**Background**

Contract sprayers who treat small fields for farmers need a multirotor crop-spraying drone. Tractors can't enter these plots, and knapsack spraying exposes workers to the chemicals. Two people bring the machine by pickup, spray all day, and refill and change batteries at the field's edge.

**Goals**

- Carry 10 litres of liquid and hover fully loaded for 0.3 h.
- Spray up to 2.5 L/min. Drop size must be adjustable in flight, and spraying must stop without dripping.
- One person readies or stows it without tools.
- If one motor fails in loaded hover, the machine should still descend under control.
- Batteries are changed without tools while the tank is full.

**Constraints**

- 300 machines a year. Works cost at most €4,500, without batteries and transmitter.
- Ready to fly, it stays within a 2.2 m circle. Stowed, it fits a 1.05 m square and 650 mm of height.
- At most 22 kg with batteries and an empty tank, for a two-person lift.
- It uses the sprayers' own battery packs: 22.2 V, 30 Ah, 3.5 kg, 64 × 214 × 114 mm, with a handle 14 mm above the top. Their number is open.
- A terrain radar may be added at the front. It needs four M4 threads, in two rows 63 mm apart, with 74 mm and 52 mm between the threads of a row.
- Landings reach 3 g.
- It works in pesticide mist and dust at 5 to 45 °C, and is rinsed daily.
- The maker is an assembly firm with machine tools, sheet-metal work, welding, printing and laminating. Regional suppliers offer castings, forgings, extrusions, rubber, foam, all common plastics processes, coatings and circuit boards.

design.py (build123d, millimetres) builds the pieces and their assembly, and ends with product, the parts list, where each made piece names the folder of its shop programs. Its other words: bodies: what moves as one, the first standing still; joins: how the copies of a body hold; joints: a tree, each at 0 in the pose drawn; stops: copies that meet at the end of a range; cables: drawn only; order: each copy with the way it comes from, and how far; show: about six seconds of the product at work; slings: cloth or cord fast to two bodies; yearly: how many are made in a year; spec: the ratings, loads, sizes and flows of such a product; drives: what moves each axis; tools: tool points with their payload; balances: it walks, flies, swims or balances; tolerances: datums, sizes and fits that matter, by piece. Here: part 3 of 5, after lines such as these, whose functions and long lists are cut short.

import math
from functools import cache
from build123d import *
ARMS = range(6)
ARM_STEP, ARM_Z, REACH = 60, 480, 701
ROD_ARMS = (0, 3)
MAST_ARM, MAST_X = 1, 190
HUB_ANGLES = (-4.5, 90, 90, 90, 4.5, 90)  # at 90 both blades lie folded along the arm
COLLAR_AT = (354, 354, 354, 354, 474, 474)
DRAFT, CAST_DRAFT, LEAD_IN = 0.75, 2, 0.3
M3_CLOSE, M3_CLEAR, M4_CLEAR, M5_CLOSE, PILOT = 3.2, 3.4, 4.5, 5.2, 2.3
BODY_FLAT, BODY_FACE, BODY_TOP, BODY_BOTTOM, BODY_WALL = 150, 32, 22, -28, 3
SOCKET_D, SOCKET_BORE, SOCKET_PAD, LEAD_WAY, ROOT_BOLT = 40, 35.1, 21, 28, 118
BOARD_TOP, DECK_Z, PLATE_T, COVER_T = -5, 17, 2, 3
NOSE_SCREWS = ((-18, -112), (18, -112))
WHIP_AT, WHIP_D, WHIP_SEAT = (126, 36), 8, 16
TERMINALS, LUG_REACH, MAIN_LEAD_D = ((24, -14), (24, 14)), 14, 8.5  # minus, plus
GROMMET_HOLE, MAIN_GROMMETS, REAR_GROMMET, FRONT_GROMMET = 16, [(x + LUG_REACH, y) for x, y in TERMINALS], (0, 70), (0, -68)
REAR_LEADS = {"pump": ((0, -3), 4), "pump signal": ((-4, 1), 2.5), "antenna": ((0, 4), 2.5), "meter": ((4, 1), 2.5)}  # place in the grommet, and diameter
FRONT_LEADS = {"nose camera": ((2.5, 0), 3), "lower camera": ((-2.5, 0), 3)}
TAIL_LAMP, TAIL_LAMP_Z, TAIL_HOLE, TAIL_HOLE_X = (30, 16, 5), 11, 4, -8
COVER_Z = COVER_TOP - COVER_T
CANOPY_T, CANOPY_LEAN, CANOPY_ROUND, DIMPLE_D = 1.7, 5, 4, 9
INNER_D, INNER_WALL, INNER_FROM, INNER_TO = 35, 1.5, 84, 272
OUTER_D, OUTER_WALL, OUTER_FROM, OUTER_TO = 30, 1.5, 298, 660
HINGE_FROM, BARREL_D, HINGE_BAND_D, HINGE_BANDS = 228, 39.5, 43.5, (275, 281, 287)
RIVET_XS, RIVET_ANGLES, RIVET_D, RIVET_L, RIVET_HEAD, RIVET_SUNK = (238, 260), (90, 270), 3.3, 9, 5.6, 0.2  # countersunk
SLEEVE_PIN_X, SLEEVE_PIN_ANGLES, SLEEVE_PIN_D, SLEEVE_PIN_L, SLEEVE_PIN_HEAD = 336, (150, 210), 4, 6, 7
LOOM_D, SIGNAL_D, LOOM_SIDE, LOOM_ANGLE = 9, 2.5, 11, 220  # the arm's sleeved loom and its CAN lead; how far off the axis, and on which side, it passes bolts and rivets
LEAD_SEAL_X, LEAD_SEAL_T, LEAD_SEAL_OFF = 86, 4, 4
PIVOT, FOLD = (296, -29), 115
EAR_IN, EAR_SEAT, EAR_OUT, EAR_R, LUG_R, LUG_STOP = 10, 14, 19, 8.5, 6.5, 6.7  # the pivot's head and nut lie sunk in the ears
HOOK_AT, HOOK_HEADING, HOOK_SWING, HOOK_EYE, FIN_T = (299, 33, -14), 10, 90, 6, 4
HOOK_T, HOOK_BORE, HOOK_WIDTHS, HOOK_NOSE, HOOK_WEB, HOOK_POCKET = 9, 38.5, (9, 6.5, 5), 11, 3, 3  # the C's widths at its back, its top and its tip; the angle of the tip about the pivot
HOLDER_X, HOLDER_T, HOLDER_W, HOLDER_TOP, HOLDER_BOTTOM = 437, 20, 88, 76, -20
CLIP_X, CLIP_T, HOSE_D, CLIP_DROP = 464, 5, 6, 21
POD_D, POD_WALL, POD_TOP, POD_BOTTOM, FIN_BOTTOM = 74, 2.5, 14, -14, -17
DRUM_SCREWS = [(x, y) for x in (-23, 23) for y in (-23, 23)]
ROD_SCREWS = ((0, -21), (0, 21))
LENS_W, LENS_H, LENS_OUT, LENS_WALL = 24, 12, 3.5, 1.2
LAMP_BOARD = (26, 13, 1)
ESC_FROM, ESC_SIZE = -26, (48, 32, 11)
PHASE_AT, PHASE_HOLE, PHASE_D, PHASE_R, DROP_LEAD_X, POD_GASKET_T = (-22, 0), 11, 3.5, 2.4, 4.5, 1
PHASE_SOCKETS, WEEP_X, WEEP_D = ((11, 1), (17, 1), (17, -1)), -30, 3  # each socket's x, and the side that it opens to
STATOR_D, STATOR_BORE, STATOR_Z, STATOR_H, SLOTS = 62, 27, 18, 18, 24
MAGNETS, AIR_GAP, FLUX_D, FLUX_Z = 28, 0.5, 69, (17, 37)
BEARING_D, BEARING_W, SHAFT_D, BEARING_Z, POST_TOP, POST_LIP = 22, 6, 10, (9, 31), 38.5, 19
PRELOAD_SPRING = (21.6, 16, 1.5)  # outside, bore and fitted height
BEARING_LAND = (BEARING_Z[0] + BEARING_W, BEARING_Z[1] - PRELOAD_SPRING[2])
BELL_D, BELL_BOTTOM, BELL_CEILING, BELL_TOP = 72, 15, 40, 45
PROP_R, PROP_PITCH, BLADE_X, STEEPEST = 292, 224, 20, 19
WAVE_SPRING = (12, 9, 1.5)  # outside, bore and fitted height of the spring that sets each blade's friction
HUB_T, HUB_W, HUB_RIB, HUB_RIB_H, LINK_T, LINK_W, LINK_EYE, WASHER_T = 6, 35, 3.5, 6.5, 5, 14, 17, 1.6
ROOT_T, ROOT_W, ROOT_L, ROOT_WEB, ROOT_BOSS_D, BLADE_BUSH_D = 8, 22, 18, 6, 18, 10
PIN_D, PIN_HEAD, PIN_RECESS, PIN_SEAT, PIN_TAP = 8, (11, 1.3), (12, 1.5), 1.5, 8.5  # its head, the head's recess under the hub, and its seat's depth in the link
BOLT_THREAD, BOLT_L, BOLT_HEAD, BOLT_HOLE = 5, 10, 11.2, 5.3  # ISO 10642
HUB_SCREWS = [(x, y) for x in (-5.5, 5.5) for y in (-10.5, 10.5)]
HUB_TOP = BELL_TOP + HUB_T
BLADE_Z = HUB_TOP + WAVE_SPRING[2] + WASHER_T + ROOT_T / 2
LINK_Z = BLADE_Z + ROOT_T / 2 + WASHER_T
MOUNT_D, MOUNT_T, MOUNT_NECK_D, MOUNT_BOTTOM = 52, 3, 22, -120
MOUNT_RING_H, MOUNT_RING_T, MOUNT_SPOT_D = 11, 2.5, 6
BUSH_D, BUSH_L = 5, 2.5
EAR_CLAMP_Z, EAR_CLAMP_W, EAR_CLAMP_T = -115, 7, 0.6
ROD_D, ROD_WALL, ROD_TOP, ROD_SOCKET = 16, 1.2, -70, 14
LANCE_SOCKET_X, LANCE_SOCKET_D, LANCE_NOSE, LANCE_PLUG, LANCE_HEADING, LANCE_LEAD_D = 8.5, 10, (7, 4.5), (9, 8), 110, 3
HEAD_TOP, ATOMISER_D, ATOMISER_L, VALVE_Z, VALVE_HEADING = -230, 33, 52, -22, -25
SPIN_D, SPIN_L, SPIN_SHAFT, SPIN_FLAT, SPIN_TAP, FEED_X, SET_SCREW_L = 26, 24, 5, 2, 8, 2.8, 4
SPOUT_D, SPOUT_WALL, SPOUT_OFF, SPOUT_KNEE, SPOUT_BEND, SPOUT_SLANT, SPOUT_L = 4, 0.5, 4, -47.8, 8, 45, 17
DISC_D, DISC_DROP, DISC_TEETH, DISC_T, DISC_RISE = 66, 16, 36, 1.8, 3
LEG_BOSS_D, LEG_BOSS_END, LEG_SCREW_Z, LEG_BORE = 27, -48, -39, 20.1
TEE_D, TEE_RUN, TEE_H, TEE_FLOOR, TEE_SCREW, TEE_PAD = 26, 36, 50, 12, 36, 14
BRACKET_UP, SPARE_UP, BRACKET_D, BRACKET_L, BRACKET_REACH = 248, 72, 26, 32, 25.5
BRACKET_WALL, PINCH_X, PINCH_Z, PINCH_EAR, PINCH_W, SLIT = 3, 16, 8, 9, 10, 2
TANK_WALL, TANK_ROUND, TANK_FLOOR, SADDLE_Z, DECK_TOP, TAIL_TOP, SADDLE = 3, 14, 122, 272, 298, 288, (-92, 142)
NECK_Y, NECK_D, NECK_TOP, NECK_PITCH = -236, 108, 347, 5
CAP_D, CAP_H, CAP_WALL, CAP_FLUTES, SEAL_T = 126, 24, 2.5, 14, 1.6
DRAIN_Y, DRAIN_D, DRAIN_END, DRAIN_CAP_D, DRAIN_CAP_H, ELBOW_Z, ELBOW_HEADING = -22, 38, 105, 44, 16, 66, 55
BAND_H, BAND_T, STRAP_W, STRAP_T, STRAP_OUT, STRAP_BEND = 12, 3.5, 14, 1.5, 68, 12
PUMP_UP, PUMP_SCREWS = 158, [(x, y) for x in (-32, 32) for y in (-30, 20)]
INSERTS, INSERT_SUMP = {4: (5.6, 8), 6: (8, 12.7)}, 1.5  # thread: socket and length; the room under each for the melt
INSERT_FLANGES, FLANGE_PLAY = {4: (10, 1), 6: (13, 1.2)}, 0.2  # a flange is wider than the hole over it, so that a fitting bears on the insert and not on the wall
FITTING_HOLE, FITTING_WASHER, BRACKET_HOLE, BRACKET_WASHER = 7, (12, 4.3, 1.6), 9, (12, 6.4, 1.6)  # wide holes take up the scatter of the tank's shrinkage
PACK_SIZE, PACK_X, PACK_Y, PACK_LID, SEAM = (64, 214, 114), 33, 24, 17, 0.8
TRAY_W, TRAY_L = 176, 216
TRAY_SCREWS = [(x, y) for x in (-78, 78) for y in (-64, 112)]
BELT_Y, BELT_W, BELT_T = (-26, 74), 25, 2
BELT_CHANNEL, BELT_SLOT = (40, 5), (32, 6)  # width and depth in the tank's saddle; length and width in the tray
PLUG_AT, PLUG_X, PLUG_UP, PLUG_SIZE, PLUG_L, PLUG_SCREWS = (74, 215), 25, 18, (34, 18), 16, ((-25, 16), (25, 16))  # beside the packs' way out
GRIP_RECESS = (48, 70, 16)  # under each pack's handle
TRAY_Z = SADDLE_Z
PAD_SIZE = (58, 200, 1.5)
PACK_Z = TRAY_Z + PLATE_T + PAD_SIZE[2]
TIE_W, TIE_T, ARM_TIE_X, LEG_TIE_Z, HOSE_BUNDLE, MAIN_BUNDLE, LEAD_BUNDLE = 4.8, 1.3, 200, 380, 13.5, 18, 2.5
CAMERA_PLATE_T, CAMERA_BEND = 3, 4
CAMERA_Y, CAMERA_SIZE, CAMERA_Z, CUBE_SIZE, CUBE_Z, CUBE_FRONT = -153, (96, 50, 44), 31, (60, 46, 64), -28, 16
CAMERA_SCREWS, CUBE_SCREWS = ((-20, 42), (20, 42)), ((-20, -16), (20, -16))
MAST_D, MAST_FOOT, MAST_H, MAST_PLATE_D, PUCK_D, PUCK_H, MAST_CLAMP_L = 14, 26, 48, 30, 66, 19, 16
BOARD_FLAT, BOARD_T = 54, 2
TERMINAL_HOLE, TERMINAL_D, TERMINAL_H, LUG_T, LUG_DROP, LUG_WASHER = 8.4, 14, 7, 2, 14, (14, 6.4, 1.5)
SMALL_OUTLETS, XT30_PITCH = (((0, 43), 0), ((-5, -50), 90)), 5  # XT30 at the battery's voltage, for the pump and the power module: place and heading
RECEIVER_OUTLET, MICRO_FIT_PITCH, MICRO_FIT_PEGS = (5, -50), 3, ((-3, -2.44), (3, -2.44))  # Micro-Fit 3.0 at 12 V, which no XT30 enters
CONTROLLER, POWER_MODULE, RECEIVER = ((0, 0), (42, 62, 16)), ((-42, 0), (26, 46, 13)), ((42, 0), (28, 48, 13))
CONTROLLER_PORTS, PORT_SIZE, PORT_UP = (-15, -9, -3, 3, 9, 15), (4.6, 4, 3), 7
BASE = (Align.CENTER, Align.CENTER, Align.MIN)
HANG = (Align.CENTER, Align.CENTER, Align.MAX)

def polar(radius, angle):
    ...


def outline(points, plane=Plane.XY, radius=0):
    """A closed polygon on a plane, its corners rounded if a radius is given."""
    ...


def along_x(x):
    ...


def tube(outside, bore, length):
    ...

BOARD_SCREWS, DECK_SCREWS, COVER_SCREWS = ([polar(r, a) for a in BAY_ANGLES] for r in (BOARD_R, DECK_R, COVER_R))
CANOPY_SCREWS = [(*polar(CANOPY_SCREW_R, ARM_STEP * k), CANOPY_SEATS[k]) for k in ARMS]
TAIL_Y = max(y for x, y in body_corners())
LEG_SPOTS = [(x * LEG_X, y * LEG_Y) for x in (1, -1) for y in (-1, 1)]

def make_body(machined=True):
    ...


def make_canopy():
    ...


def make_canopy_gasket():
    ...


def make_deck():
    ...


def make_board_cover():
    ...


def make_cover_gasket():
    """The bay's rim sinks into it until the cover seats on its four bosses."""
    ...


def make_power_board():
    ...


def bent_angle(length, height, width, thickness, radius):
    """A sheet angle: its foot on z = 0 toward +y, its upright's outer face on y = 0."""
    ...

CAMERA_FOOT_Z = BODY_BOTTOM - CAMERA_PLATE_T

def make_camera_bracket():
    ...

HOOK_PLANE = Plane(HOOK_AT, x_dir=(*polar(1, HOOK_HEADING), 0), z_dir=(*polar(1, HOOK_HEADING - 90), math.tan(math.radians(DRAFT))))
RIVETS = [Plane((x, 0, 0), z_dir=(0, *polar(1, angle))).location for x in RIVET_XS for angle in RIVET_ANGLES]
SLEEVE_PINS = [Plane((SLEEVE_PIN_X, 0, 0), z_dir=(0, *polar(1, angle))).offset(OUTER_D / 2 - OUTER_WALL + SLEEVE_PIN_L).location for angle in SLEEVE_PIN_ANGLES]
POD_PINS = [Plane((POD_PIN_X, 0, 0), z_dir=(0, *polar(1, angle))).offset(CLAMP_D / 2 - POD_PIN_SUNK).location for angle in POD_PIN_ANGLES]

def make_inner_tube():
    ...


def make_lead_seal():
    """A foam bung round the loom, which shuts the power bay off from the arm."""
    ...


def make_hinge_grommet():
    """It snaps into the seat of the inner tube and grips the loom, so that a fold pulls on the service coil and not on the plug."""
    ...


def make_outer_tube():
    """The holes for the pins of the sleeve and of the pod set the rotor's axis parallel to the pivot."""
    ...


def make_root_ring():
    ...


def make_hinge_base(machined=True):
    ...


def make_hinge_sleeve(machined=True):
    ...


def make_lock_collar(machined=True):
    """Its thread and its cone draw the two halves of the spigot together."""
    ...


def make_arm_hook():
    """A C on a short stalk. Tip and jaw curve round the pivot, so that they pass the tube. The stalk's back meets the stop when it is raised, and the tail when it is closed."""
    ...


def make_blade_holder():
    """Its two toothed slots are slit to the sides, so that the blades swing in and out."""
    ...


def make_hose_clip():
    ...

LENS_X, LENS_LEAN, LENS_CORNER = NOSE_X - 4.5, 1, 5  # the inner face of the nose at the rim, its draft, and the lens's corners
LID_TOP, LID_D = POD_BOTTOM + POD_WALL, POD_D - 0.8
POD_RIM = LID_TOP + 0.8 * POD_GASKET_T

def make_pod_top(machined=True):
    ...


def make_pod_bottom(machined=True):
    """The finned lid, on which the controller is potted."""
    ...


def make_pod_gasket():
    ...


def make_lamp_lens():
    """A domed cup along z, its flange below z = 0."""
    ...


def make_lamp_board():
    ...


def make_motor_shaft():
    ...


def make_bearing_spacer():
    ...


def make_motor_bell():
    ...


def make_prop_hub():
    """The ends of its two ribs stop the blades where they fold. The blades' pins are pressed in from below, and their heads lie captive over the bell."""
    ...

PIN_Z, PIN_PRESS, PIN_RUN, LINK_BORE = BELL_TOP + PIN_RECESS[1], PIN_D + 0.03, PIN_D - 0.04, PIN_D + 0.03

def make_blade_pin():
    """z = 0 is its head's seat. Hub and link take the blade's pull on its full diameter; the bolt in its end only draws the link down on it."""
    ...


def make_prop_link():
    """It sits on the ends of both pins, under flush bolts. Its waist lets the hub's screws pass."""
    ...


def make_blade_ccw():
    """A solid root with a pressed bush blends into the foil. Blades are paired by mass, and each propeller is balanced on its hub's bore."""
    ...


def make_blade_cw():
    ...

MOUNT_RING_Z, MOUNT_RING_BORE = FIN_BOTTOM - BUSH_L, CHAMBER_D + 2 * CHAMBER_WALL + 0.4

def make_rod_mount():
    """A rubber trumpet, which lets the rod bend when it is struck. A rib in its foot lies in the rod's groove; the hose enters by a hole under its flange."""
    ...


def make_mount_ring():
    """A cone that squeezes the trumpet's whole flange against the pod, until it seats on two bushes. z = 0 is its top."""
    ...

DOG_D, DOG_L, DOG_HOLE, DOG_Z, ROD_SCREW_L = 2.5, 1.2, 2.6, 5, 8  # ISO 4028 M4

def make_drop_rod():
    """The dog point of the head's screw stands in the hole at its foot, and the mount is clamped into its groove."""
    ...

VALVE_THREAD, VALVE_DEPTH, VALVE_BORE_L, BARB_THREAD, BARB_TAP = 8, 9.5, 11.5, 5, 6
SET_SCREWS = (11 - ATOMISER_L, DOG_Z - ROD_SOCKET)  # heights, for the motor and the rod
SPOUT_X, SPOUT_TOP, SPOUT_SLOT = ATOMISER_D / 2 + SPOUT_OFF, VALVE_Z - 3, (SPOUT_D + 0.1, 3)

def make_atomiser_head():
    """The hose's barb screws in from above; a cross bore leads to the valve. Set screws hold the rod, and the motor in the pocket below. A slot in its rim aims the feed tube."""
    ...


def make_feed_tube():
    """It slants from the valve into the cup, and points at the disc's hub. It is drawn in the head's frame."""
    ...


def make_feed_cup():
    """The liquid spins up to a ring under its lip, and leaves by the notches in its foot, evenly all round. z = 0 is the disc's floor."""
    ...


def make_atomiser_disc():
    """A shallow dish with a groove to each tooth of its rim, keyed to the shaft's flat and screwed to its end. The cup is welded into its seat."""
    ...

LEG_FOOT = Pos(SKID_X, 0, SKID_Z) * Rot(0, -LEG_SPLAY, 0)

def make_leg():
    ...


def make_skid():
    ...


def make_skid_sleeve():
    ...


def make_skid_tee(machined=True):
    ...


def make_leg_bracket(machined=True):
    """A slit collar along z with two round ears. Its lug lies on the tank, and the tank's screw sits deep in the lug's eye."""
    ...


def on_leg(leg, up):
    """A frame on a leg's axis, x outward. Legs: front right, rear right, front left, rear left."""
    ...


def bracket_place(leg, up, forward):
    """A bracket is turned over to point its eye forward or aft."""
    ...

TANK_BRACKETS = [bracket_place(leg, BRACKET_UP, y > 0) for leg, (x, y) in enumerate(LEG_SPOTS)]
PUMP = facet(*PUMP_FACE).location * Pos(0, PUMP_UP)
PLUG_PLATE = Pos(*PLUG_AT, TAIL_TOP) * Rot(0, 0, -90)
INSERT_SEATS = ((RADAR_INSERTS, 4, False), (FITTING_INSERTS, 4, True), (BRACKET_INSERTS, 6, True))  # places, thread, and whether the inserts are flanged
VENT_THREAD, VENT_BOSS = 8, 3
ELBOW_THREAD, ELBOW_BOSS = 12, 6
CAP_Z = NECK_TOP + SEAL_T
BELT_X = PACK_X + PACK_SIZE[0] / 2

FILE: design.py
def make_battery_tray():
    with BuildPart() as part:
        with BuildSketch():
            with Locations((0, PACK_Y)):
                RectangleRounded(TRAY_W, TRAY_L, 14)
                for side in (-1, 1):
                    with Locations(*[(side * PACK_X, 20 * k - 6) for k in range(-4, 5)]):
                        SlotOverall(46, 7, rotation=side * 25, mode=Mode.SUBTRACT)
            with Locations(*[(side * (BELT_X + BELT_SLOT[1] / 2), y) for side in (-1, 1) for y in BELT_Y]):
                SlotOverall(*BELT_SLOT, rotation=90, mode=Mode.SUBTRACT)
            with Locations(*TRAY_SCREWS):
                Circle(FITTING_HOLE / 2, mode=Mode.SUBTRACT)
        extrude(amount=PLATE_T)
    return part.part


def make_battery_pad():
    with BuildPart() as part:
        with BuildSketch():
            RectangleRounded(*PAD_SIZE[:2], 6)
        extrude(amount=PAD_SIZE[2])
    return part.part


PLUG_BRACKET = (24, 32, 96, PLATE_T, PLATE_T)


def make_plug_bracket():
    """Its foot points to +y, away from the sockets' mouths."""
    with BuildPart() as part:
        add(bent_angle(*PLUG_BRACKET))
        with Locations(*PLUG_SCREWS):
            Cylinder(FITTING_HOLE / 2, 3 * PLATE_T, mode=Mode.SUBTRACT)
        with BuildSketch(Plane.XZ):
            with Locations((-PLUG_X, PLUG_UP), (PLUG_X, PLUG_UP)):
                RectangleRounded(*PLUG_SIZE, 1)
        extrude(amount=-PLATE_T, mode=Mode.SUBTRACT)
    return part.part


# ---------------------------------------------------------------- bought parts

BUTTON_HEADS = {3: (5.7, 1.65, 2), 4: (7.6, 2.2, 2.5), 5: (9.5, 2.75, 3), 6: (10.5, 3.3, 4)}  # ISO 7380: across, high, key
CAP_HEADS = {3: (5.5, 3, 2.5), 4: (7, 4, 3), 5: (8.5, 5, 4)}  # ISO 4762
LOCK_NUTS = {3: (5.5, 2.4, 4), 4: (7, 3.2, 5), 5: (8, 4.7, 6.2)}  # ISO 10511: across flats, hexagon, height


def keyed(profile, key, top, depth):
    """A turned fastener with a hexagon socket."""
    with BuildPart() as part:
        revolve(outline(profile, Plane.XZ))
        with BuildSketch(Plane.XY.offset(top)):
            RegularPolygon(key / 2, 6, major_radius=False)
        extrude(amount=-depth, mode=Mode.SUBTRACT)
    return part.part


@cache
def make_button_screw(d, length):
    across, high, key = BUTTON_HEADS[d]
    return keyed([(0, -length), (d / 2, -length), (d / 2, 0), (across / 2, 0), (across / 2, 0.2 * high), (0.38 * across, 0.7 * high), (0.62 * key, high), (0, high)], key, high, 0.6 * high)


@cache
def make_cap_screw(d, length):
    across, high, key = CAP_HEADS[d]
    return keyed([(0, -length), (d / 2, -length), (d / 2, 0), (across / 2, 0), (across / 2, high), (0, high)], key, high, 0.55 * high)


def make_set_screw():
    return keyed([(0, -SET_SCREW_L), (1.4, -SET_SCREW_L), (2, 0.6 - SET_SCREW_L), (2, 0), (0, 0)], 2, 0, 1.5)


def make_rod_screw():
    body = ROD_SCREW_L - DOG_L
    return keyed([(0, -ROD_SCREW_L), (DOG_D / 2, -ROD_SCREW_L), (DOG_D / 2, -body), (1.5, -body), (2, 0.5 - body), (2, 0), (0, 0)], 2, 0, 2)


def make_blade_bolt():
    """z = 0 is the top of its countersunk head."""
    r = BOLT_THREAD / 2
    return keyed([(0, -BOLT_L), (r - 0.5, -BOLT_L), (r, 0.5 - BOLT_L), (r, r - BOLT_HEAD / 2), (BOLT_HEAD / 2, 0), (0, 0)], 3, 0, 2)


def make_sleeve_pin():
    """z = 0 is the top of its countersunk head. Its grooves are left out."""
    r, end = SLEEVE_PIN_D / 2, -SLEEVE_PIN_L
    with BuildPart() as part:
        revolve(outline([(0, end), (r - LEAD_IN, end), (r, end + LEAD_IN), (r, r - SLEEVE_PIN_HEAD / 2), (SLEEVE_PIN_HEAD / 2, 0), (0, 0)], Plane.XZ))
    return part.part


def make_rivet():
    """A sealed countersunk blind rivet; z = 0 is the top of its head. It is drawn without the bulb that setting raises inside the tube."""
    with BuildPart() as part:
        revolve(outline([(0, -RIVET_L), (RIVET_D / 2, -RIVET_L), (RIVET_D / 2, (RIVET_D - RIVET_HEAD) / 2), (RIVET_HEAD / 2, 0), (0.9, 0), (0.9, -1), (0, -1)], Plane.XZ))
    return part.part


@cache
def make_tapping_screw(d, length=9.5):
    with BuildPart() as part:
        revolve(outline([(0, -length), (0.1 * d, -length), (d / 2, 0.8 * d - length), (d / 2, 0), (0.95 * d, 0), (0.95 * d, 0.48 * d), (0.63 * d, 0.83 * d), (0, 0.83 * d)], Plane.XZ))
    return part.part


@cache
def make_lock_nut(d):
    flats, body, high = LOCK_NUTS[d]
    with BuildPart() as part:
        with BuildSketch():
            RegularPolygon(flats / 2, 6, major_radius=False)
        extrude(amount=body)
        Cylinder(0.46 * flats, high, align=BASE)
        Cylinder(d / 2, high, align=BASE, mode=Mode.SUBTRACT)
    return part.part


def make_tank_insert(thread, flanged):
    """It is pressed into its socket hot, flush with the skin at z = 0. Its knurls, which melt into the wall, are left out."""
    d, length = INSERTS[thread]
    with BuildPart() as part:
        Cylinder(d / 2 + 0.02, length, align=HANG)
        chamfer(part.edges().group_by(Axis.Z)[0], LEAD_IN)
        if flanged:
            flange, thick = INSERT_FLANGES[thread]
            Cylinder(flange / 2, thick, align=HANG)
        Cylinder(thread / 2, length, align=HANG, mode=Mode.SUBTRACT)
    return part.part


def make_brass_insert():
    with BuildPart() as part:
        Cylinder(2, 4, align=HANG)
        Cylinder(1.5, 4, align=HANG, mode=Mode.SUBTRACT)
    return part.part

def make_grommet(leads):
    """It grips each lead. It is split, so that it goes on after lugs and plugs have passed the cover; the cut is left out."""
    groove = GROMMET_HOLE / 2
    with BuildPart() as part:
        revolve(outline([(0, -2), (groove + 0.8, -2), (groove + 2, 0), (groove, 0), (groove, COVER_T), (groove + 0.7, COVER_T), (groove, COVER_T + 1.5), (0, COVER_T + 1.5)], Plane.XZ))
        for spot, d in leads:
            with Locations(spot):
                Cylinder(d / 2, 4 * COVER_T, mode=Mode.SUBTRACT)
    return part.part


PHASE_SPOTS = [polar(PHASE_R, a) for a in (0, 120, 240)]


def make_phase_seal():
    with BuildPart() as part:
        Cylinder(PHASE_HOLE / 2 + 0.3, POD_WALL, align=HANG)
        with Locations(*PHASE_SPOTS):
            Cylinder(PHASE_D / 2, POD_WALL, align=HANG, mode=Mode.SUBTRACT)
    return part.part


HOSE_CLAMP_REACH, HOSE_CLAMP_T = 9, 1.2


def make_hose_clamp():
    """A P-clip; its tab hangs under z = 0, its eye lies along x at +y."""
    with BuildPart() as part:
        with BuildSketch(Plane.YZ):
            with Locations((-4, 0)):
                Rectangle(HOSE_CLAMP_REACH + 4, HOSE_CLAMP_T, align=(Align.MIN, Align.MAX))
            with Locations((HOSE_CLAMP_REACH, -HOSE_D / 2 - 1.1)):
                Circle(HOSE_D / 2 + 1)
                Circle(HOSE_D / 2, mode=Mode.SUBTRACT)
        extrude(amount=4, both=True)
        Cylinder(M3_CLEAR / 2, HOSE_CLAMP_T, align=HANG, mode=Mode.SUBTRACT)
    return part.part


def make_stator():
    r, top = STATOR_D / 2, STATOR_Z + STATOR_H
    with BuildPart() as part:
        with BuildSketch(Plane.XY.offset(STATOR_Z)):
            Circle(r)
            Circle(STATOR_BORE / 2, mode=Mode.SUBTRACT)
            with PolarLocations(r, SLOTS):
                Rectangle(4, 2, mode=Mode.SUBTRACT)
        extrude(amount=STATOR_H)
        revolve(outline([(18, STATOR_Z - 2.8), (r - 2.5, STATOR_Z - 2.8), (r - 2.5, top + 2.8), (18, top + 2.8)], Plane.XZ, 2))
    return part.part


def make_magnet_ring():
    bore = STATOR_D / 2 + AIR_GAP
    with BuildPart() as part:
        with BuildSketch(Plane.XY.offset(FLUX_Z[0])):
            Circle(FLUX_D / 2)
            Circle(bore, mode=Mode.SUBTRACT)
            with PolarLocations(bore, MAGNETS):
                Rectangle(3.4, 1.2, mode=Mode.SUBTRACT)
        extrude(amount=FLUX_Z[1] - FLUX_Z[0])
    return part.part


def make_case(size, corner=3, edge=1):
    """A potted or boxed electronic unit, standing on z = 0."""
    with BuildPart() as part:
        with BuildSketch():
            RectangleRounded(size[0], size[1], corner)
        extrude(amount=size[2])
        chamfer(part.edges().group_by(Axis.Z)[-1], edge)
    return part.part


PHASE_SOCKET_D, PHASE_SOCKET_Y = 5, (2, 10)


def make_speed_controller():
    """Three sockets on its top take the bullet plugs of the phase leads. A sealed socket for a lance's lead reaches down through the pod's floor."""
    with BuildPart() as part:
        add(make_case(ESC_SIZE))
        with Locations((LANCE_SOCKET_X - ESC_FROM - ESC_SIZE[0] / 2, 0, FIN_BOTTOM - POD_BOTTOM - POD_WALL)):
            Cylinder(LANCE_SOCKET_D / 2, POD_BOTTOM + POD_WALL - FIN_BOTTOM, align=BASE)
            add(lance_nose(), mode=Mode.SUBTRACT)
        for x, side in PHASE_SOCKETS:
            with Locations(Plane((x - ESC_FROM - ESC_SIZE[0] / 2, side * PHASE_SOCKET_Y[1], ESC_SIZE[2] + PHASE_SOCKET_D / 2 - 0.3), z_dir=(0, side, 0))):
                Cylinder(PHASE_SOCKET_D / 2, PHASE_SOCKET_Y[1] - PHASE_SOCKET_Y[0], align=HANG)
                Cylinder(PHASE_D / 2, 6, align=HANG, mode=Mode.SUBTRACT)
    return part.part


def make_flight_controller():
    """A row of latching sockets lies in each end, and two in its top."""
    size, (wide, high, deep) = CONTROLLER[1], PORT_SIZE
    with BuildPart() as part:
        add(make_case(size))
        with Locations(*[(x, side * size[1] / 2, PORT_UP) for x in CONTROLLER_PORTS for side in (1, -1)]):
            Box(wide, 2 * deep, high, mode=Mode.SUBTRACT)
        with Locations((14, 6, size[2]), (-14, -6, size[2])):
            Box(high, wide, 2 * deep, mode=Mode.SUBTRACT)
    return part.part


XT30, XT30_L = (10.2, 5.2), (10, 7)  # section, and the lengths of socket and plug
MICRO_FIT = (7, 6.8)  # as long as an XT30; its latch is left out
XT60, MAIN_PLUG = (15.6, 8.2), (PLUG_SIZE[0] - 0.3, PLUG_SIZE[1] - 0.3)


def plug_section(size, x, less=0.0):
    """The keyed outline of a two-pole power plug, across x."""
    w, h = size[0] / 2 - less, size[1] / 2 - less
    return outline([(-w, -h), (w - h / 2, -h), (w, -h / 2), (w, h / 2), (w - h / 2, h), (-w, h)], along_x(x))


def make_socket(size, length):
    """Its mouth is at x = 0 and looks to +x."""
    with BuildPart() as part:
        with BuildSketch(Plane.YZ):
            RectangleRounded(*size, 1)
        extrude(amount=-length)
        extrude(plug_section(size, 0, 1.2), -7, mode=Mode.SUBTRACT)
    return part.part


def make_plug(size, length):
    with BuildPart() as part:
        extrude(plug_section(size, 0), length)
        extrude(plug_section(size, 0, 1.18), -7)
    return part.part


def make_panel_socket():
    """A flange lies in front of the bracket, and two barbs snap out behind it."""
    behind = -4 - PLATE_T
    with BuildPart() as part:
        add(make_socket(MAIN_PLUG, 18))
        with BuildSketch(along_x(-4)):
            RectangleRounded(MAIN_PLUG[0] + 6, MAIN_PLUG[1] + 4, 2)
            RectangleRounded(*MAIN_PLUG, 1, mode=Mode.SUBTRACT)
        extrude(amount=1.5)
        for side in (1, -1):
            extrude(outline([(behind, side * MAIN_PLUG[0] / 2), (behind, side * (MAIN_PLUG[0] / 2 + 0.65)), (behind - 6, side * MAIN_PLUG[0] / 2)]), 2.5, both=True)
    return part.part


def make_terminal():
    """A tapped bush, soldered through the board from below; z = 0 is the board's underside. Lug and screw bear on it alone."""
    r, shank = TERMINAL_D / 2, TERMINAL_HOLE / 2 - 0.05
    with BuildPart() as part:
        revolve(outline([(3, -TERMINAL_H), (r, -TERMINAL_H), (r, 0), (shank, 0), (shank, BOARD_T + 2), (3, BOARD_T + 2)], Plane.XZ))
    return part.part


def make_ring_lug():
    """Its barrel is bent down, square to its palm."""
    with BuildPart() as part:
        Cylinder(6.5, LUG_T, align=HANG)
        Box(LUG_REACH, MAIN_LEAD_D - 1, LUG_T, align=(Align.MIN, Align.CENTER, Align.MAX))
        with Locations((LUG_REACH, 0)):
            Cylinder(MAIN_LEAD_D / 2, LUG_DROP, align=HANG)
        Cylinder(3.2, LUG_T, align=HANG, mode=Mode.SUBTRACT)
    return part.part


def make_battery():
    w, length, h = PACK_SIZE
    with BuildPart() as part:
        Box(w, length, h, align=BASE)
        fillet(part.edges().filter_by(Axis.Y).group_by(Axis.Z)[-1], 5)
        # End panels, gauge button, side ribs, the lid's seam and carrying handle
        for side in (1, -1):
            with BuildSketch(Plane((0, -side * length / 2, 0), x_dir=(side, 0, 0), z_dir=(0, -side, 0))) as panel:
                Polygon((-w / 2 + 4, 6), (w / 2 - 4, 6), (w / 2 - 4, h - 45), (w / 2 - 10, h - 11), (10 - w / 2, h - 11), (4 - w / 2, h - 45), align=None)
                fillet(panel.vertices().group_by(Axis.Y)[-1], 15)
            extrude(amount=-2, mode=Mode.SUBTRACT)
        with Locations((0, 1.5 - length / 2, 46)):
            Box(10, 3, 18)
        with Locations(*[(side * w / 2, 0, z) for side in (-1, 1) for z in range(12, h - 20, 9)]):
            Box(2, length - 14, 3.5, mode=Mode.SUBTRACT)
        with Locations(*[(side * w / 2, 0, h - PACK_LID) for side in (-1, 1)]):
            Box(2 * SEAM, length, SEAM, mode=Mode.SUBTRACT)
        with BuildSketch(Plane.XY.offset(h)):
            RectangleRounded(*GRIP_RECESS[:2], 8)
        extrude(amount=-GRIP_RECESS[2], mode=Mode.SUBTRACT)
        with BuildSketch(Plane.YZ) as handle:
            with Locations((0, h)):
                RectangleRounded(length - 14, 28, 8)
                RectangleRounded(length - 30, 14, 3, mode=Mode.SUBTRACT)
        extrude(amount=11, both=True)
    return part.part


def make_battery_strap():
    under = PACK_Z - TRAY_Z
    with BuildPart() as part:
        with BuildSketch(Plane.XZ):
            with Locations((0, (PACK_SIZE[2] - under) / 2)):
                for grow, mode in ((BELT_T, Mode.ADD), (0, Mode.SUBTRACT)):
                    RectangleRounded(2 * (BELT_X + grow), PACK_SIZE[2] + under + 2 * grow, 0.5 + grow, mode=mode)
        extrude(amount=BELT_W / 2, both=True)
    return part.part


def make_nose_camera():
    """Its back is at y = 0. The lens lies between two lamps."""
    w, depth, h = CAMERA_SIZE
    with BuildPart() as part:
        extrude(outline([(-w / 2 + 12, -h / 2), (w / 2 - 12, -h / 2), (w / 2 + 3, -2), (w / 2 - 4, h / 2), (-w / 2 + 4, h / 2), (-w / 2 - 3, -2)], Plane.XZ, 9), depth)
        fillet(part.edges().group_by(Axis.Y)[0], 3)
        extrude(outline([(-w / 2 + 14, 5 - h / 2), (w / 2 - 14, 5 - h / 2), (w / 2 - 2, -2), (w / 2 - 8, h / 2 - 6), (-w / 2 + 8, h / 2 - 6), (-w / 2 + 2, -2)], Plane.XZ.offset(depth), 6), -3, mode=Mode.SUBTRACT)
        with Locations(Plane.XZ.offset(depth - 3)):
            with Locations((-34, -3), (34, -3)):
                Cylinder(12, 3, align=BASE)
                Cone(4, 9.5, 3, align=BASE, mode=Mode.SUBTRACT)
            Cylinder(7, 3, align=BASE)
            Cone(2, 4.5, 3, align=BASE, mode=Mode.SUBTRACT)
        with Locations(*[Plane((x, 0, z - CAMERA_Z), z_dir=(0, -1, 0)) for x, z in CAMERA_SCREWS]):
            Cylinder(1.5, 8, align=BASE, mode=Mode.SUBTRACT)
    return part.part


def make_cube_camera():
    w, depth, h = CUBE_SIZE
    with BuildPart() as part:
        with BuildSketch(Plane.XZ):
            RectangleRounded(w, h, 4)
        extrude(amount=depth)
        with BuildSketch(Plane.XZ.offset(depth)):
            RectangleRounded(w - 6, h - 6, 2)
        extrude(amount=-1.5, mode=Mode.SUBTRACT)
        with BuildSketch(Plane.XZ.offset(depth - CUBE_FRONT)):
            Rectangle(w, h)
            RectangleRounded(w - 2 * SEAM, h - 2 * SEAM, 4 - SEAM, mode=Mode.SUBTRACT)
        extrude(amount=SEAM, mode=Mode.SUBTRACT)
        with Locations(Plane.XZ.offset(depth - 1.5)):
            Cylinder(17, 7, align=BASE)
            Cone(7, 14, 7, align=BASE, mode=Mode.SUBTRACT)
        with Locations(*[Plane((x, 0, z - CUBE_Z), z_dir=(0, -1, 0)) for x, z in CUBE_SCREWS]):
            Cylinder(1.5, 8, align=BASE, mode=Mode.SUBTRACT)
    return part.part


def make_satellite_antenna():
    r = PUCK_D / 2
    with BuildPart() as part:
        with BuildSketch(Plane.XZ):
            with BuildLine():
                Polyline((0, PUCK_H), (0, 0), (r - 10, 0))
                Spline((r - 10, 0), (r, 8), (r - 12, PUCK_H - 2.5), (0, PUCK_H), tangents=((1, 0.15), (-1, 0)))
            make_face()
        revolve()
    return part.part


def make_whip_antenna():
    """z = 0 is the body's underside."""
    with BuildPart() as part:
        Cylinder(WHIP_D / 2 - 0.05, 14, align=BASE)
        Cylinder(5.5, 28, align=HANG)
        with Locations((0, 0, -30)):
            Sphere(6.5)
        with Locations(Pos(0, 0, -30) * Rot(0, 138, 6)):
            Cone(4.5, 3.6, 112, align=BASE)
    return part.part


PORT_Y, PORT_Z, PORT_X, METER_L, PIPE_D, PIPE_BORE = 40, 26, 36, 46, 12, 8


def make_pump():
    """Its foot is on z = 0, its head toward +y, its ports along x."""
    with BuildPart() as part:
        with Locations((0, -5)):
            Box(76, 64, 2, align=BASE)
        with Locations((0, 32, PORT_Z)):
            Box(50, 52, 48)
        fillet(part.edges().filter_by(Axis.Y).filter_by_position(Axis.Z, 40, 60), 8)
        with Locations(Plane((0, 6, PORT_Z), z_dir=(0, -1, 0))):
            Cylinder(24.5, 36, align=BASE)
        with Locations(Plane((0, 58, PORT_Z), z_dir=(0, 1, 0))):
            with GridLocations(36, 36, 2, 2):
                Cylinder(3.2, 2, align=BASE)
        with Locations(Plane((0, PORT_Y, PORT_Z), z_dir=(1, 0, 0))):
            Cylinder(PIPE_D / 2, 2 * PORT_X + 16)
            Cylinder(PIPE_BORE / 2, 2 * PORT_X + 16, mode=Mode.SUBTRACT)
        with Locations(Plane((0, -30, PORT_Z), z_dir=(0, 1, 0))):
            Cylinder(3.05, 20, align=BASE, mode=Mode.SUBTRACT)
        with Locations(*PUMP_SCREWS):
            Cylinder(FITTING_HOLE / 2, 2, align=BASE, mode=Mode.SUBTRACT)
    return part.part


def make_pump_rotor():
    with BuildPart() as part:
        revolve(outline([(0, -19), (3, -19), (3, 0.5), (21, 0.5), (21, 20), (19, 22), (0, 22)], Plane.XZ))
    return part.part


def make_flow_meter():
    """Along z, with a push fitting at each end."""
    with BuildPart() as part:
        Cylinder(10, METER_L, align=BASE)
        with Locations(Plane((0, 3, METER_L / 2), z_dir=(1, 0, 0))):
            Cylinder(15, 24)
        Cylinder(PIPE_BORE / 2, METER_L, align=BASE, mode=Mode.SUBTRACT)
        with Locations((0, 0, 0), (0, 0, METER_L)):
            Cylinder(PIPE_D / 2, 20, mode=Mode.SUBTRACT)
    return part.part


def make_hose_tee():
    """Its 12 mm branch is along z, its 6 mm run along x."""
    with BuildPart() as part:
        Cylinder(10, 22, align=BASE)
        with Locations(Plane((0, 0, 22), z_dir=(1, 0, 0))):
            Cylinder(6.5, 40)
            Cylinder(HOSE_D / 2, 40, mode=Mode.SUBTRACT)
        Cylinder(2.5, 22, align=BASE, mode=Mode.SUBTRACT)
        Cylinder(PIPE_D / 2, 10, align=BASE, mode=Mode.SUBTRACT)
    return part.part


DRAIN_Z = DRAIN_END - SEAL_T
ELBOW_TOP = DRAIN_Z - CAP_WALL - ELBOW_BOSS
ELBOW_OUT = 28


def make_drain_elbow():
    drop = ELBOW_TOP - ELBOW_Z
    with BuildPart() as part:
        Cylinder(ELBOW_THREAD / 2, 7, align=BASE)
        with BuildSketch():
            RegularPolygon(9, 6, major_radius=False)
        extrude(amount=-6)
        Cylinder(7.5, drop + 8, align=HANG)
        with Locations(along_x(0) * Pos(0, -drop)):
            Cylinder(8.5, ELBOW_OUT, align=BASE)
            Cylinder(PIPE_BORE / 2, ELBOW_OUT, align=BASE, mode=Mode.SUBTRACT)
            with Locations((0, 0, ELBOW_OUT)):
                Cylinder(PIPE_D / 2, 12, align=HANG, mode=Mode.SUBTRACT)
        with Locations((0, 0, 7)):
            Cylinder(3.8, drop + 9, align=HANG, mode=Mode.SUBTRACT)
    return part.part


def make_strainer():
    """A mesh thimble that stands on the drain cap's floor."""
    with BuildPart() as part:
        revolve(outline([(9, 0), (12.5, 0), (12.5, 1.5), (10, 1.5), (9, 26), (0, 26), (0, 25), (8, 25)], Plane.XZ))
        with PolarLocations(9, 8):
            with Locations((0, 0, 13)):
                Box(5, 1.5, 18, mode=Mode.SUBTRACT)
    return part.part


def make_vent_plug():
    """Its collar leaves the tether's eye free to turn."""
    with BuildPart() as part:
        revolve(outline([(1, -6), (VENT_THREAD / 2, -6), (VENT_THREAD / 2, 0), (5.2, 0), (5.2, STRAP_T + 0.3), (12, STRAP_T + 0.3), (12, 4), (10, 5), (1, 5)], Plane.XZ))
    return part.part


def make_drip_valve():
    """z = 0 is the head's skin; its push fitting for the feed tube points down, along -y."""
    with BuildPart() as part:
        Cylinder(VALVE_THREAD / 2, VALVE_THREAD, align=HANG)
        revolve(outline([(0, 0), (6.5, 0), (6.5, 7), (8, 7), (8, 12), (6.5, 13.5), (0, 13.5)], Plane.XZ))
        with Locations(Plane((0, 0, SPOUT_OFF), z_dir=(0, -1, 0))):
            Cylinder(SPOUT_OFF - 0.2, 14, align=BASE)
            Cylinder(SPOUT_D / 2 - SPOUT_WALL, 14, align=BASE, mode=Mode.SUBTRACT)
            with Locations((0, 0, VALVE_Z - SPOUT_TOP)):
                Cylinder(SPOUT_D / 2 - 0.02, 14, align=BASE, mode=Mode.SUBTRACT)
        with Locations((0, 0, -VALVE_THREAD)):
            Cylinder(2, VALVE_THREAD + 6, align=BASE, mode=Mode.SUBTRACT)
    return part.part


def make_hose_barb():
    with BuildPart() as part:
        revolve(outline([(0, -BARB_THREAD), (BARB_THREAD / 2, -BARB_THREAD), (BARB_THREAD / 2, 0), (2, 0), (2, 7), (2.6, 7), (1.8, 10), (0, 10)], Plane.XZ))
        with BuildSketch():
            RegularPolygon(3.5, 6, major_radius=False, rotation=30)
        extrude(amount=3)
        Cylinder(1.25, 30, mode=Mode.SUBTRACT)
    return part.part


def make_ear_clamp():
    """A stepless band round the mount's foot, drawn tight by crimping its ear."""
    bore = MOUNT_NECK_D / 2 - 0.9
    with BuildPart() as part:
        with BuildSketch():
            Circle(bore + EAR_CLAMP_T)
            with Locations((-bore - 1.7, 0)):
                RectangleRounded(3, 6, 1)
                RectangleRounded(3 - 2 * EAR_CLAMP_T, 6 - 2 * EAR_CLAMP_T, 0.4, mode=Mode.SUBTRACT)
            Circle(bore, mode=Mode.SUBTRACT)
        extrude(amount=EAR_CLAMP_W / 2, both=True)
    return part.part


def lance_nose(grown=0.0):
    """The keyed nose of the lance's plug, standing on z = 0."""
    r = LANCE_NOSE[0] / 2 + grown
    with BuildPart() as part:
        Cylinder(r, LANCE_NOSE[1], align=BASE)
        split(bisect_by=Plane.YZ.offset(r - 0.7), keep=Keep.BOTTOM)
    return part.part


LANCE_EXIT = Plane((0, 0, -LANCE_PLUG[1] / 2), z_dir=(*polar(1, LANCE_HEADING), 0)).offset(LANCE_PLUG[0] / 2 + 1)


def make_lance_plug():
    """An elbow, which is wired on after the lead has been threaded up the rod. z = 0 is its socket's mouth."""
    with BuildPart() as part:
        add(lance_nose(0.02))
        Cylinder(LANCE_PLUG[0] / 2, LANCE_PLUG[1], align=HANG)
        chamfer(part.edges().group_by(Axis.Z)[0], 1)
        with Locations(LANCE_EXIT):
            Cylinder(LANCE_LEAD_D / 2 + 1, LANCE_PLUG[0] / 2, align=HANG)
    return part.part


def make_socket_cap():
    with BuildPart() as part:
        add(lance_nose(0.02))
        Cylinder(LANCE_SOCKET_D / 2, 1.5, align=HANG)
    return part.part


def make_cable_tie(tube_d, bundle_d):
    """Round a tube on z and the leads that lie on its +y side."""
    with BuildPart() as part:
        with BuildSketch():
            for grow, mode in ((TIE_T, Mode.ADD), (0, Mode.SUBTRACT)):
                big, small, apart = tube_d / 2 + grow, bundle_d / 2 + grow, (tube_d + bundle_d) / 2
                lean = math.degrees(math.asin((big - small) / apart))
                (x0, y0), (x1, y1) = polar(big, lean), polar(small, lean)
                Circle(big, mode=mode)
                with Locations((0, apart)):
                    Circle(small, mode=mode)
                add(outline([(x0, y0), (x1, apart + y1), (-x1, apart + y1), (-x0, y0)]), mode=mode)
            with Locations((0, tube_d / 2 + bundle_d + TIE_T / 2)):
                Rectangle(5, 4, align=(Align.CENTER, Align.MIN))
        extrude(amount=TIE_W / 2, both=True)
    return part.part


def make_spin_motor():
    return tube(SPIN_D, SPIN_SHAFT + 0.1, SPIN_L)


def make_spin_shaft():
    with BuildPart() as part:
        with Locations((0, 0, 1 - DISC_DROP)):
            Cylinder(SPIN_SHAFT / 2, SPIN_L + DISC_DROP - 2, align=BASE)
            Cylinder(1.5, SPIN_TAP, align=BASE, mode=Mode.SUBTRACT)
        with Locations((SPIN_FLAT, 0, -1)):
            Box(2, SPIN_SHAFT, DISC_DROP, align=(Align.MIN, Align.CENTER, Align.MAX), mode=Mode.SUBTRACT)
    return part.part


ELBOW = Pos(0, DRAIN_Y, ELBOW_TOP) * Rot(0, 0, ELBOW_HEADING)
METER = PUMP * Pos(2 - PORT_X, PORT_Y, PORT_Z) * Rot(0, -90, 0)
HOSE_TEE = PUMP * Pos(PORT_X - 2, PORT_Y, PORT_Z) * Rot(0, 90, 0) * Rot(0, 0, 90)
SUCTION_WAY = ((72, 92, 55), (128, 152, 64), (164, 186, 101), (169, 198, 146), (149, 199, 178), (117, 198, 190))


def make_suction_hose():
    start = [(ELBOW * Pos(ELBOW_OUT + x, 0, ELBOW_Z - ELBOW_TOP)).position for x in (-12, 4)]
    end = [(METER * Pos(0, 0, METER_L + z)).position for z in (4, -10)]
    with BuildPart() as part:
        with BuildLine():
            first, last = Line(*start), Line(*end)
            Spline(start[1], *SUCTION_WAY, end[0], tangents=(first % 1, last % 0))
        with BuildSketch(Plane(start[0], z_dir=first % 0)):
            Circle(PIPE_D / 2)
            Circle(PIPE_BORE / 2, mode=Mode.SUBTRACT)
        sweep()
    return part.part


# ---------------------------------------------------------------- places

CENTRE = Pos(0, 0, ARM_Z)
ARM = [CENTRE * Rot(0, 0, ARM_STEP * k) for k in ARMS]
POD = [arm * Pos(REACH, 0) for arm in ARM]
HUB = [pod * Rot(0, 0, angle) for pod, angle in zip(POD, HUB_ANGLES)]
PIN = [[hub * Rot(0, 0, turn) * Pos(BLADE_X, 0) for turn in (0, 180)] for hub in HUB]
BLADE_FOLDS = [(90, -90) if angle == 90 else (0, 0) for angle in HUB_ANGLES]
BLADE = [[pin * Pos(0, 0, BLADE_Z) * Rot(0, 0, fold) for pin, fold in zip(pins, folds)] for pins, folds in zip(PIN, BLADE_FOLDS)]
HOOK = [arm * HOOK_PLANE.location for arm in ARM]
LAMP = [pod * Pos(LENS_X, 0, POD_RIM) * Rot(0, -LENS_LEAN, 0) * Pos(0, 0, -POD_RIM) * along_x(-0.05).location for pod in POD]
HEAD = [Pos(POD[k].position) * Pos(0, 0, HEAD_TOP) * Rot(0, 0, VALVE_HEADING) for k in ROD_ARMS]
BARE_ARMS = [k for k in ARMS if k not in ROD_ARMS]
LANCE_SOCKETS = [pod * Pos(LANCE_SOCKET_X, 0, FIN_BOTTOM) for pod in POD]
MAST_CLAMP = ARM[MAST_ARM] * along_x(MAST_X - MAST_CLAMP_L / 2).location
MAST = ARM[MAST_ARM] * Pos(MAST_X, 0, MAST_FOOT)
BRACKETS = TANK_BRACKETS + [bracket_place(leg, SPARE_UP, True) for leg in (2, 3)]
PINCHES = [place * Pos(PINCH_X, 0, z) for place in BRACKETS for z in (PINCH_Z, -PINCH_Z)]
LEG_BOLTS = [CENTRE * Pos(x, y, LEG_SCREW_Z) * Rot(0, math.copysign(90, x), 0) for x, y in LEG_SPOTS]
LEG_BOSS_R = LEG_BOSS_D / 2 + (LEG_SCREW_Z + 3) * math.tan(math.radians(0.6))
TEE_BOLTS = [on_leg(k, z) * Rot(0, 90, 0) for k in range(4) for z in (0, TEE_SCREW)]
SKIDS = [Rot(0, 0, turn) * LEG_FOOT for turn in (0, 180)]
CAP = Pos(0, NECK_Y, CAP_Z)
DRAIN = Pos(0, DRAIN_Y, DRAIN_Z)
MAIN_PLUGS = [PLUG_PLATE * Pos(x, -4, PLUG_UP) * Rot(0, 0, -90) for x in (-PLUG_X, PLUG_X)]
OUTLETS = [arm * Pos(BOARD_FLAT + 4, 0, BOARD_TOP + XT60[1] / 2) for arm in ARM]
SMALL_SOCKETS = [CENTRE * Pos(*spot, BOARD_TOP + XT30_L[0]) * Rot(0, 0, heading + 90) * Rot(0, -90, 0) for spot, heading in SMALL_OUTLETS]
RECEIVER_SOCKET = CENTRE * Pos(*RECEIVER_OUTLET, BOARD_TOP + XT30_L[0]) * Rot(0, -90, 0)
LUGS = [CENTRE * Pos(*p, BOARD_TOP - BOARD_T - TERMINAL_H) for p in TERMINALS]
COVER = CENTRE * Pos(0, 0, COVER_Z)
HOSE_CLAMPS = [COVER * Pos(*p) for p in COVER_SCREWS[:2]]
BAND = Pos(0, NECK_Y, DECK_TOP)
TAIL = CENTRE * Pos(0, TAIL_Y) * Rot(DRAFT - 90, 0, 0) * Pos(0, -TAIL_LAMP_Z)
OVER = Rot(180, 0, 0)
TIED_LEGS = (3, 0, 1)
LEG_TIES = [Pos(*LEG_SPOTS[leg], LEG_TIE_Z) for leg in TIED_LEGS]

if __name__ == "__main__":
    inner_tube, outer_tube, root_ring, hinge_base, hinge_sleeve = make_inner_tube(), make_outer_tube(), make_root_ring(), make_hinge_base(), make_hinge_sleeve()
    collar, hook, holder, clip = make_lock_collar(), make_arm_hook(), make_blade_holder(), make_hose_clip()
    pod_top, pod_bottom, lens, lamp_board, esc = make_pod_top(), make_pod_bottom(), make_lamp_lens(), make_lamp_board(), make_speed_controller()
    pod_gasket, stator, magnets, shaft, spacer, bell = make_pod_gasket(), make_stator(), make_magnet_ring(), make_motor_shaft(), make_bearing_spacer(), make_motor_bell()
    inner_ring, outer_ring, end_washer = tube(13.8, SHAFT_D, BEARING_W), tube(BEARING_D, 14, BEARING_W), tube(12, 6.4, 1.6)
    hub, link, blade_cw, blade_ccw, blade_bolt, blade_washer = make_prop_hub(), make_prop_link(), make_blade_cw(), make_blade_ccw(), make_blade_bolt(), tube(16, 8.4, WASHER_T)
    mount, rod, head, disc, valve = make_rod_mount(), make_drop_rod(), make_atomiser_head(), make_atomiser_disc(), make_drip_valve()
    spin_motor, spin_shaft, set_screw, barb, bush, wave_washer = make_spin_motor(), make_spin_shaft(), make_set_screw(), make_hose_barb(), tube(BUSH_D, M3_CLOSE, BUSH_L), tube(*WAVE_SPRING)
    rod_screw, hose_tie, hose_clamp, blade_bush = make_rod_screw(), make_cable_tie(INNER_D, HOSE_D), make_hose_clamp(), tube(BLADE_BUSH_D, PIN_D + 0.02, ROOT_T)
    rivet, lead_seal, phase_seal, sleeve_pin, preload_spring = make_rivet(), make_lead_seal(), make_phase_seal(), make_sleeve_pin(), tube(*PRELOAD_SPRING)
    blade_pin, hinge_grommet, mount_ring, ear_clamp, feed_tube, feed_cup = make_blade_pin(), make_hinge_grommet(), make_mount_ring(), make_ear_clamp(), make_feed_tube(), make_feed_cup()
    lance_plug, socket_cap = make_lance_plug(), make_socket_cap()
    terminal, lug_washer, small_socket, small_plug = make_terminal(), tube(*LUG_WASHER), make_socket(XT30, XT30_L[0]), make_plug(XT30, XT30_L[1])
    leg, skid, sleeve, tee, bracket = make_leg(), make_skid(), make_skid_sleeve(), make_skid_tee(), make_leg_bracket()
    bracket_washer, fitting_washer = tube(*BRACKET_WASHER), tube(*FITTING_WASHER)
    small_insert, fitting_insert, large_insert = (make_tank_insert(size, flanged) for _, size, flanged in INSERT_SEATS)
    brass_insert, grommet = make_brass_insert(), make_grommet([((0, 0), MAIN_LEAD_D)])
    battery, pad, strap, lug, hook_washer = make_battery(), make_battery_pad(), make_battery_strap(), make_ring_lug(), tube(9, 4.3, 0.8)
    outlet, motor_plug, main_socket, main_plug = make_socket(XT60, 16), make_plug(XT60, 9), make_panel_socket(), make_plug(MAIN_PLUG, PLUG_L)
    button, cap_screw, nut, tapping = make_button_screw, make_cap_screw, make_lock_nut, make_tapping_screw(2.9)
    assembly = Compound(children=[
        CENTRE * make_body(),  # Centre body-1
        CENTRE * make_canopy(),  # Canopy-1
        CENTRE * Pos(0, 0, BODY_TOP) * make_canopy_gasket(),  # Canopy gasket-1
        *[CENTRE * Pos(*p) * brass_insert for p in CANOPY_SCREWS],  # Canopy insert
        *[CENTRE * Pos(*p) * Pos(0, 0, CANOPY_T) * button(3, 6) for p in CANOPY_SCREWS],  # Canopy screw
        CENTRE * Pos(0, 0, BOARD_TOP - BOARD_T) * make_power_board(),  # Power board-1
        *[CENTRE * Pos(*p, BOARD_TOP - BOARD_T) * OVER * tapping for p in BOARD_SCREWS],  # Board screw
        *[place * outlet for place in OUTLETS],  # Motor socket
        *[place * motor_plug for place in OUTLETS],  # Motor plug
        *[place * small_socket for place in SMALL_SOCKETS],  # Outlet socket
        *[place * small_plug for place in SMALL_SOCKETS],  # Outlet plug
        RECEIVER_SOCKET * make_socket(MICRO_FIT, XT30_L[0]),  # Receiver socket-1
        RECEIVER_SOCKET * make_plug(MICRO_FIT, XT30_L[1]),  # Receiver plug-1

        *[place * Pos(0, 0, TERMINAL_H) * terminal for place in LUGS],  # Terminal
        *[place * lug for place in LUGS],  # Ring lug
        *[place * Pos(0, 0, -LUG_T) * OVER * lug_washer for place in LUGS],  # Terminal washer
        *[place * Pos(0, 0, -LUG_T - LUG_WASHER[2]) * OVER * button(6, 10) for place in LUGS],  # Terminal screw
        COVER * make_board_cover(),  # Board cover-1
        COVER * Pos(0, 0, COVER_T) * make_cover_gasket(),  # Cover gasket-1
        *[COVER * Pos(*p) * grommet for p in MAIN_GROMMETS],  # Grommet
        COVER * Pos(*REAR_GROMMET) * make_grommet(REAR_LEADS.values()),  # Rear grommet-1
        COVER * Pos(*FRONT_GROMMET) * make_grommet(FRONT_LEADS.values()),  # Front grommet-1
        *[place * hose_clamp for place in HOSE_CLAMPS],  # Hose clamp
        *[COVER * Pos(*p, -HOSE_CLAMP_T * (i < len(HOSE_CLAMPS))) * OVER * make_tapping_screw(2.9, 13) for i, p in enumerate(COVER_SCREWS)],  # Cover screw
        CENTRE * Pos(0, 0, DECK_Z) * make_deck(),  # Deck-1
        *[CENTRE * Pos(*p, DECK_Z + PLATE_T) * tapping for p in DECK_SCREWS],  # Deck screw
        CENTRE * Pos(*CONTROLLER[0], DECK_Z + PLATE_T) * make_flight_controller(),  # Flight controller-1
        CENTRE * Pos(*POWER_MODULE[0], DECK_Z + PLATE_T) * make_case(POWER_MODULE[1]),  # Power module-1
        CENTRE * Pos(*RECEIVER[0], DECK_Z + PLATE_T) * make_case(RECEIVER[1]),  # Receiver-1
        CENTRE * Pos(*WHIP_AT, BODY_BOTTOM) * make_whip_antenna(),  # Whip antenna-1
        TAIL * make_case(TAIL_LAMP),  # Tail lamp-1
        CENTRE * Pos(0, CAMERA_Y, CAMERA_FOOT_Z) * make_camera_bracket(),  # Camera bracket-1
        *[CENTRE * Pos(*p, CAMERA_FOOT_Z) * OVER * tapping for p in NOSE_SCREWS],  # Nose screw
        CENTRE * Pos(0, CAMERA_Y, CAMERA_Z) * make_nose_camera(),  # Nose camera-1
        CENTRE * Pos(0, CAMERA_Y, CUBE_Z) * make_cube_camera(),  # Lower camera-1
        *[CENTRE * Pos(x, CAMERA_Y + CAMERA_PLATE_T, z) * Rot(-90, 0, 0) * button(3, 8) for x, z in CAMERA_SCREWS + CUBE_SCREWS],  # Camera screw
        *[arm * Pos(INNER_FROM, 0) * inner_tube for arm in ARM],  # Inner tube
        *[arm * Pos(ROOT_BOLT, 0, SOCKET_PAD) * button(5, 50) for arm in ARM],  # Root bolt
        *[arm * Pos(ROOT_BOLT, 0, -SOCKET_PAD) * OVER * nut(5) for arm in ARM],  # Arm nut
        *[arm * place * Pos(0, 0, BARREL_D / 2 - RIVET_SUNK) * rivet for arm in ARM for place in RIVETS],  # Hinge rivet
        *[arm * along_x(LEAD_SEAL_X).location * lead_seal for arm in ARM],  # Lead seal
        *[arm * along_x(BODY_FLAT).location * root_ring for arm in ARM],  # Root ring
        *[arm * hinge_base for arm in ARM],  # Hinge base
        *[arm * along_x(INNER_TO).location * Rot(0, 0, LOOM_ANGLE) * hinge_grommet for arm in ARM],  # Hinge grommet
        *[arm * hinge_sleeve for arm in ARM],  # Hinge sleeve
        *[arm * Pos(*PIVOT, EAR_SEAT) * button(5, 35) for arm in ARM],  # Pivot bolt
        *[arm * Pos(*PIVOT, -EAR_SEAT) * OVER * nut(5) for arm in ARM],  # Pivot nut
        *[place * Pos(0, 0, -HOOK_T / 2) * hook for place in HOOK],  # Arm hook
        *[place * Pos(0, 0, -HOOK_T - 0.8) * hook_washer for place in HOOK],  # Hook washer
        *[place * Pos(0, 0, -HOOK_T - 0.8) * OVER * button(4, 20) for place in HOOK],  # Hook screw
        *[place * Pos(0, 0, FIN_T) * nut(4) for place in HOOK],  # Hook nut
        *[arm * Pos(OUTER_FROM, 0) * outer_tube for arm in ARM],  # Outer tube
        *[arm * place * sleeve_pin for arm in ARM for place in SLEEVE_PINS],  # Sleeve pin
        *[arm * along_x(x).location * collar for arm, x in zip(ARM, COLLAR_AT)],  # Lock collar
        *[arm * along_x(HOLDER_X).location * holder for arm in ARM],  # Blade holder
        *[ARM[k] * along_x(CLIP_X).location * clip for k in ROD_ARMS],  # Hose clip
        *[pod * pod_top for pod in POD],  # Pod top
        *[pod * pod_bottom for pod in POD],  # Pod bottom
        *[pod * Pos(0, 0, (LID_TOP + POD_RIM - POD_GASKET_T) / 2) * pod_gasket for pod in POD],  # Pod gasket
        *[pod * Pos(*p, POD_BOTTOM) * OVER * cap_screw(3, 10) for pod in POD for p in DRUM_SCREWS],  # Drum screw
        *[pod * place * sleeve_pin for pod in POD for place in POD_PINS],  # Pod pin
        *[pod * Pos(*PHASE_AT, POD_TOP) * phase_seal for pod in POD],  # Phase seal
        *[pod * Pos(ESC_FROM + ESC_SIZE[0] / 2, 0, POD_BOTTOM + POD_WALL) * esc for pod in POD],  # Speed controller
        *[place * lens for place in LAMP],  # Lamp lens
        *[place * Pos(0, 0, -LENS_WALL - LAMP_BOARD[2]) * lamp_board for place in LAMP],  # Lamp board
        *[pod * stator for pod in POD],  # Stator
        *[pod * Pos(0, 0, z) * outer_ring for pod in POD for z in BEARING_Z],  # Bearing outer ring
        *[pod * Pos(0, 0, z) * inner_ring for pod in POD for z in BEARING_Z],  # Bearing inner ring
        *[pod * Pos(0, 0, BEARING_Z[0] + BEARING_W) * spacer for pod in POD],  # Bearing spacer
        *[pod * Pos(0, 0, BEARING_LAND[1]) * preload_spring for pod in POD],  # Preload spring
        *[place * shaft for place in HUB],  # Motor shaft
        *[pod * Pos(0, 0, BEARING_Z[0] - 1.6) * end_washer for pod in POD],  # Shaft washer
        *[pod * Pos(0, 0, BEARING_Z[0] - 1.6) * OVER * button(6, 10) for pod in POD],  # Shaft screw
        *[place * bell for place in HUB],  # Motor bell
        *[place * magnets for place in HUB],  # Magnet ring
        *[place * Pos(0, 0, BELL_TOP) * hub for place in HUB],  # Propeller hub
        *[place * Pos(*p, HUB_TOP) * button(3, 10) for place in HUB for p in HUB_SCREWS],  # Hub screw
        *[pin * Pos(0, 0, PIN_Z) * blade_pin for pins in PIN for pin in pins],  # Blade pin
        *[place * blade_cw for pair in BLADE[0::2] for place in pair],  # Blade CW
        *[place * blade_ccw for pair in BLADE[1::2] for place in pair],  # Blade CCW
        *[place * Pos(0, 0, -ROOT_T / 2) * blade_bush for pair in BLADE for place in pair],  # Blade bush
        *[pin * Pos(0, 0, z) * blade_washer for pins in PIN for pin in pins for z in (HUB_TOP + WAVE_SPRING[2], LINK_Z - WASHER_T)],  # Blade washer
        *[pin * Pos(0, 0, HUB_TOP) * wave_washer for pins in PIN for pin in pins],  # Wave washer
        *[place * Pos(0, 0, LINK_Z) * link for place in HUB],  # Propeller link
        *[pin * Pos(0, 0, LINK_Z + LINK_T) * blade_bolt for pins in PIN for pin in pins],  # Blade bolt
        *[POD[k] * mount for k in ROD_ARMS],  # Rod mount
        *[POD[k] * Pos(0, 0, MOUNT_RING_Z) * mount_ring for k in ROD_ARMS],  # Mount ring
        *[POD[k] * Pos(*p, MOUNT_RING_Z) * bush for k in ROD_ARMS for p in ROD_SCREWS],  # Mount bush
        *[POD[k] * Pos(*p, MOUNT_RING_Z - MOUNT_RING_T) * OVER * button(3, 10) for k in ROD_ARMS for p in ROD_SCREWS],  # Mount screw
        *[POD[k] * Pos(0, 0, EAR_CLAMP_Z) * ear_clamp for k in ROD_ARMS],  # Ear clamp
        *[LANCE_SOCKETS[k] * lance_plug for k in ROD_ARMS],  # Lance plug
        *[LANCE_SOCKETS[k] * socket_cap for k in BARE_ARMS],  # Socket cap
        *[place * Pos(0, 0, -ROD_SOCKET) * rod for place in HEAD],  # Drop rod
        *[place * head for place in HEAD],  # Atomiser head
        *[place * along_x(ATOMISER_D / 2).location * Pos(0, VALVE_Z) * valve for place in HEAD],  # Drip valve
        *[place * feed_tube for place in HEAD],  # Feed tube
        *[place * Pos(0, 0, -ATOMISER_L) * spin_motor for place in HEAD],  # Atomiser motor
        *[place * Pos(0, 0, -ATOMISER_L) * spin_shaft for place in HEAD],  # Atomiser shaft
        *[place * Pos(0, SPIN_D / 2 + SET_SCREW_L, SET_SCREWS[0]) * Rot(-90, 0, 0) * set_screw for place in HEAD],  # Set screw
        *[place * Pos(0, ROD_D / 2 + ROD_SCREW_L - DOG_L, SET_SCREWS[1]) * Rot(-90, 0, 0) * rod_screw for place in HEAD],  # Rod screw
        *[place * Pos(FEED_X, 0, -ROD_SOCKET) * barb for place in HEAD],  # Hose barb
        *[place * Pos(0, 0, -ATOMISER_L - DISC_DROP - 1) * OVER * button(3, 8) for place in HEAD],  # Disc screw
        *[place * Pos(0, 0, -ATOMISER_L - DISC_DROP) * disc for place in HEAD],  # Atomiser disc
        *[place * Pos(0, 0, DISC_T - ATOMISER_L - DISC_DROP) * feed_cup for place in HEAD],  # Feed cup
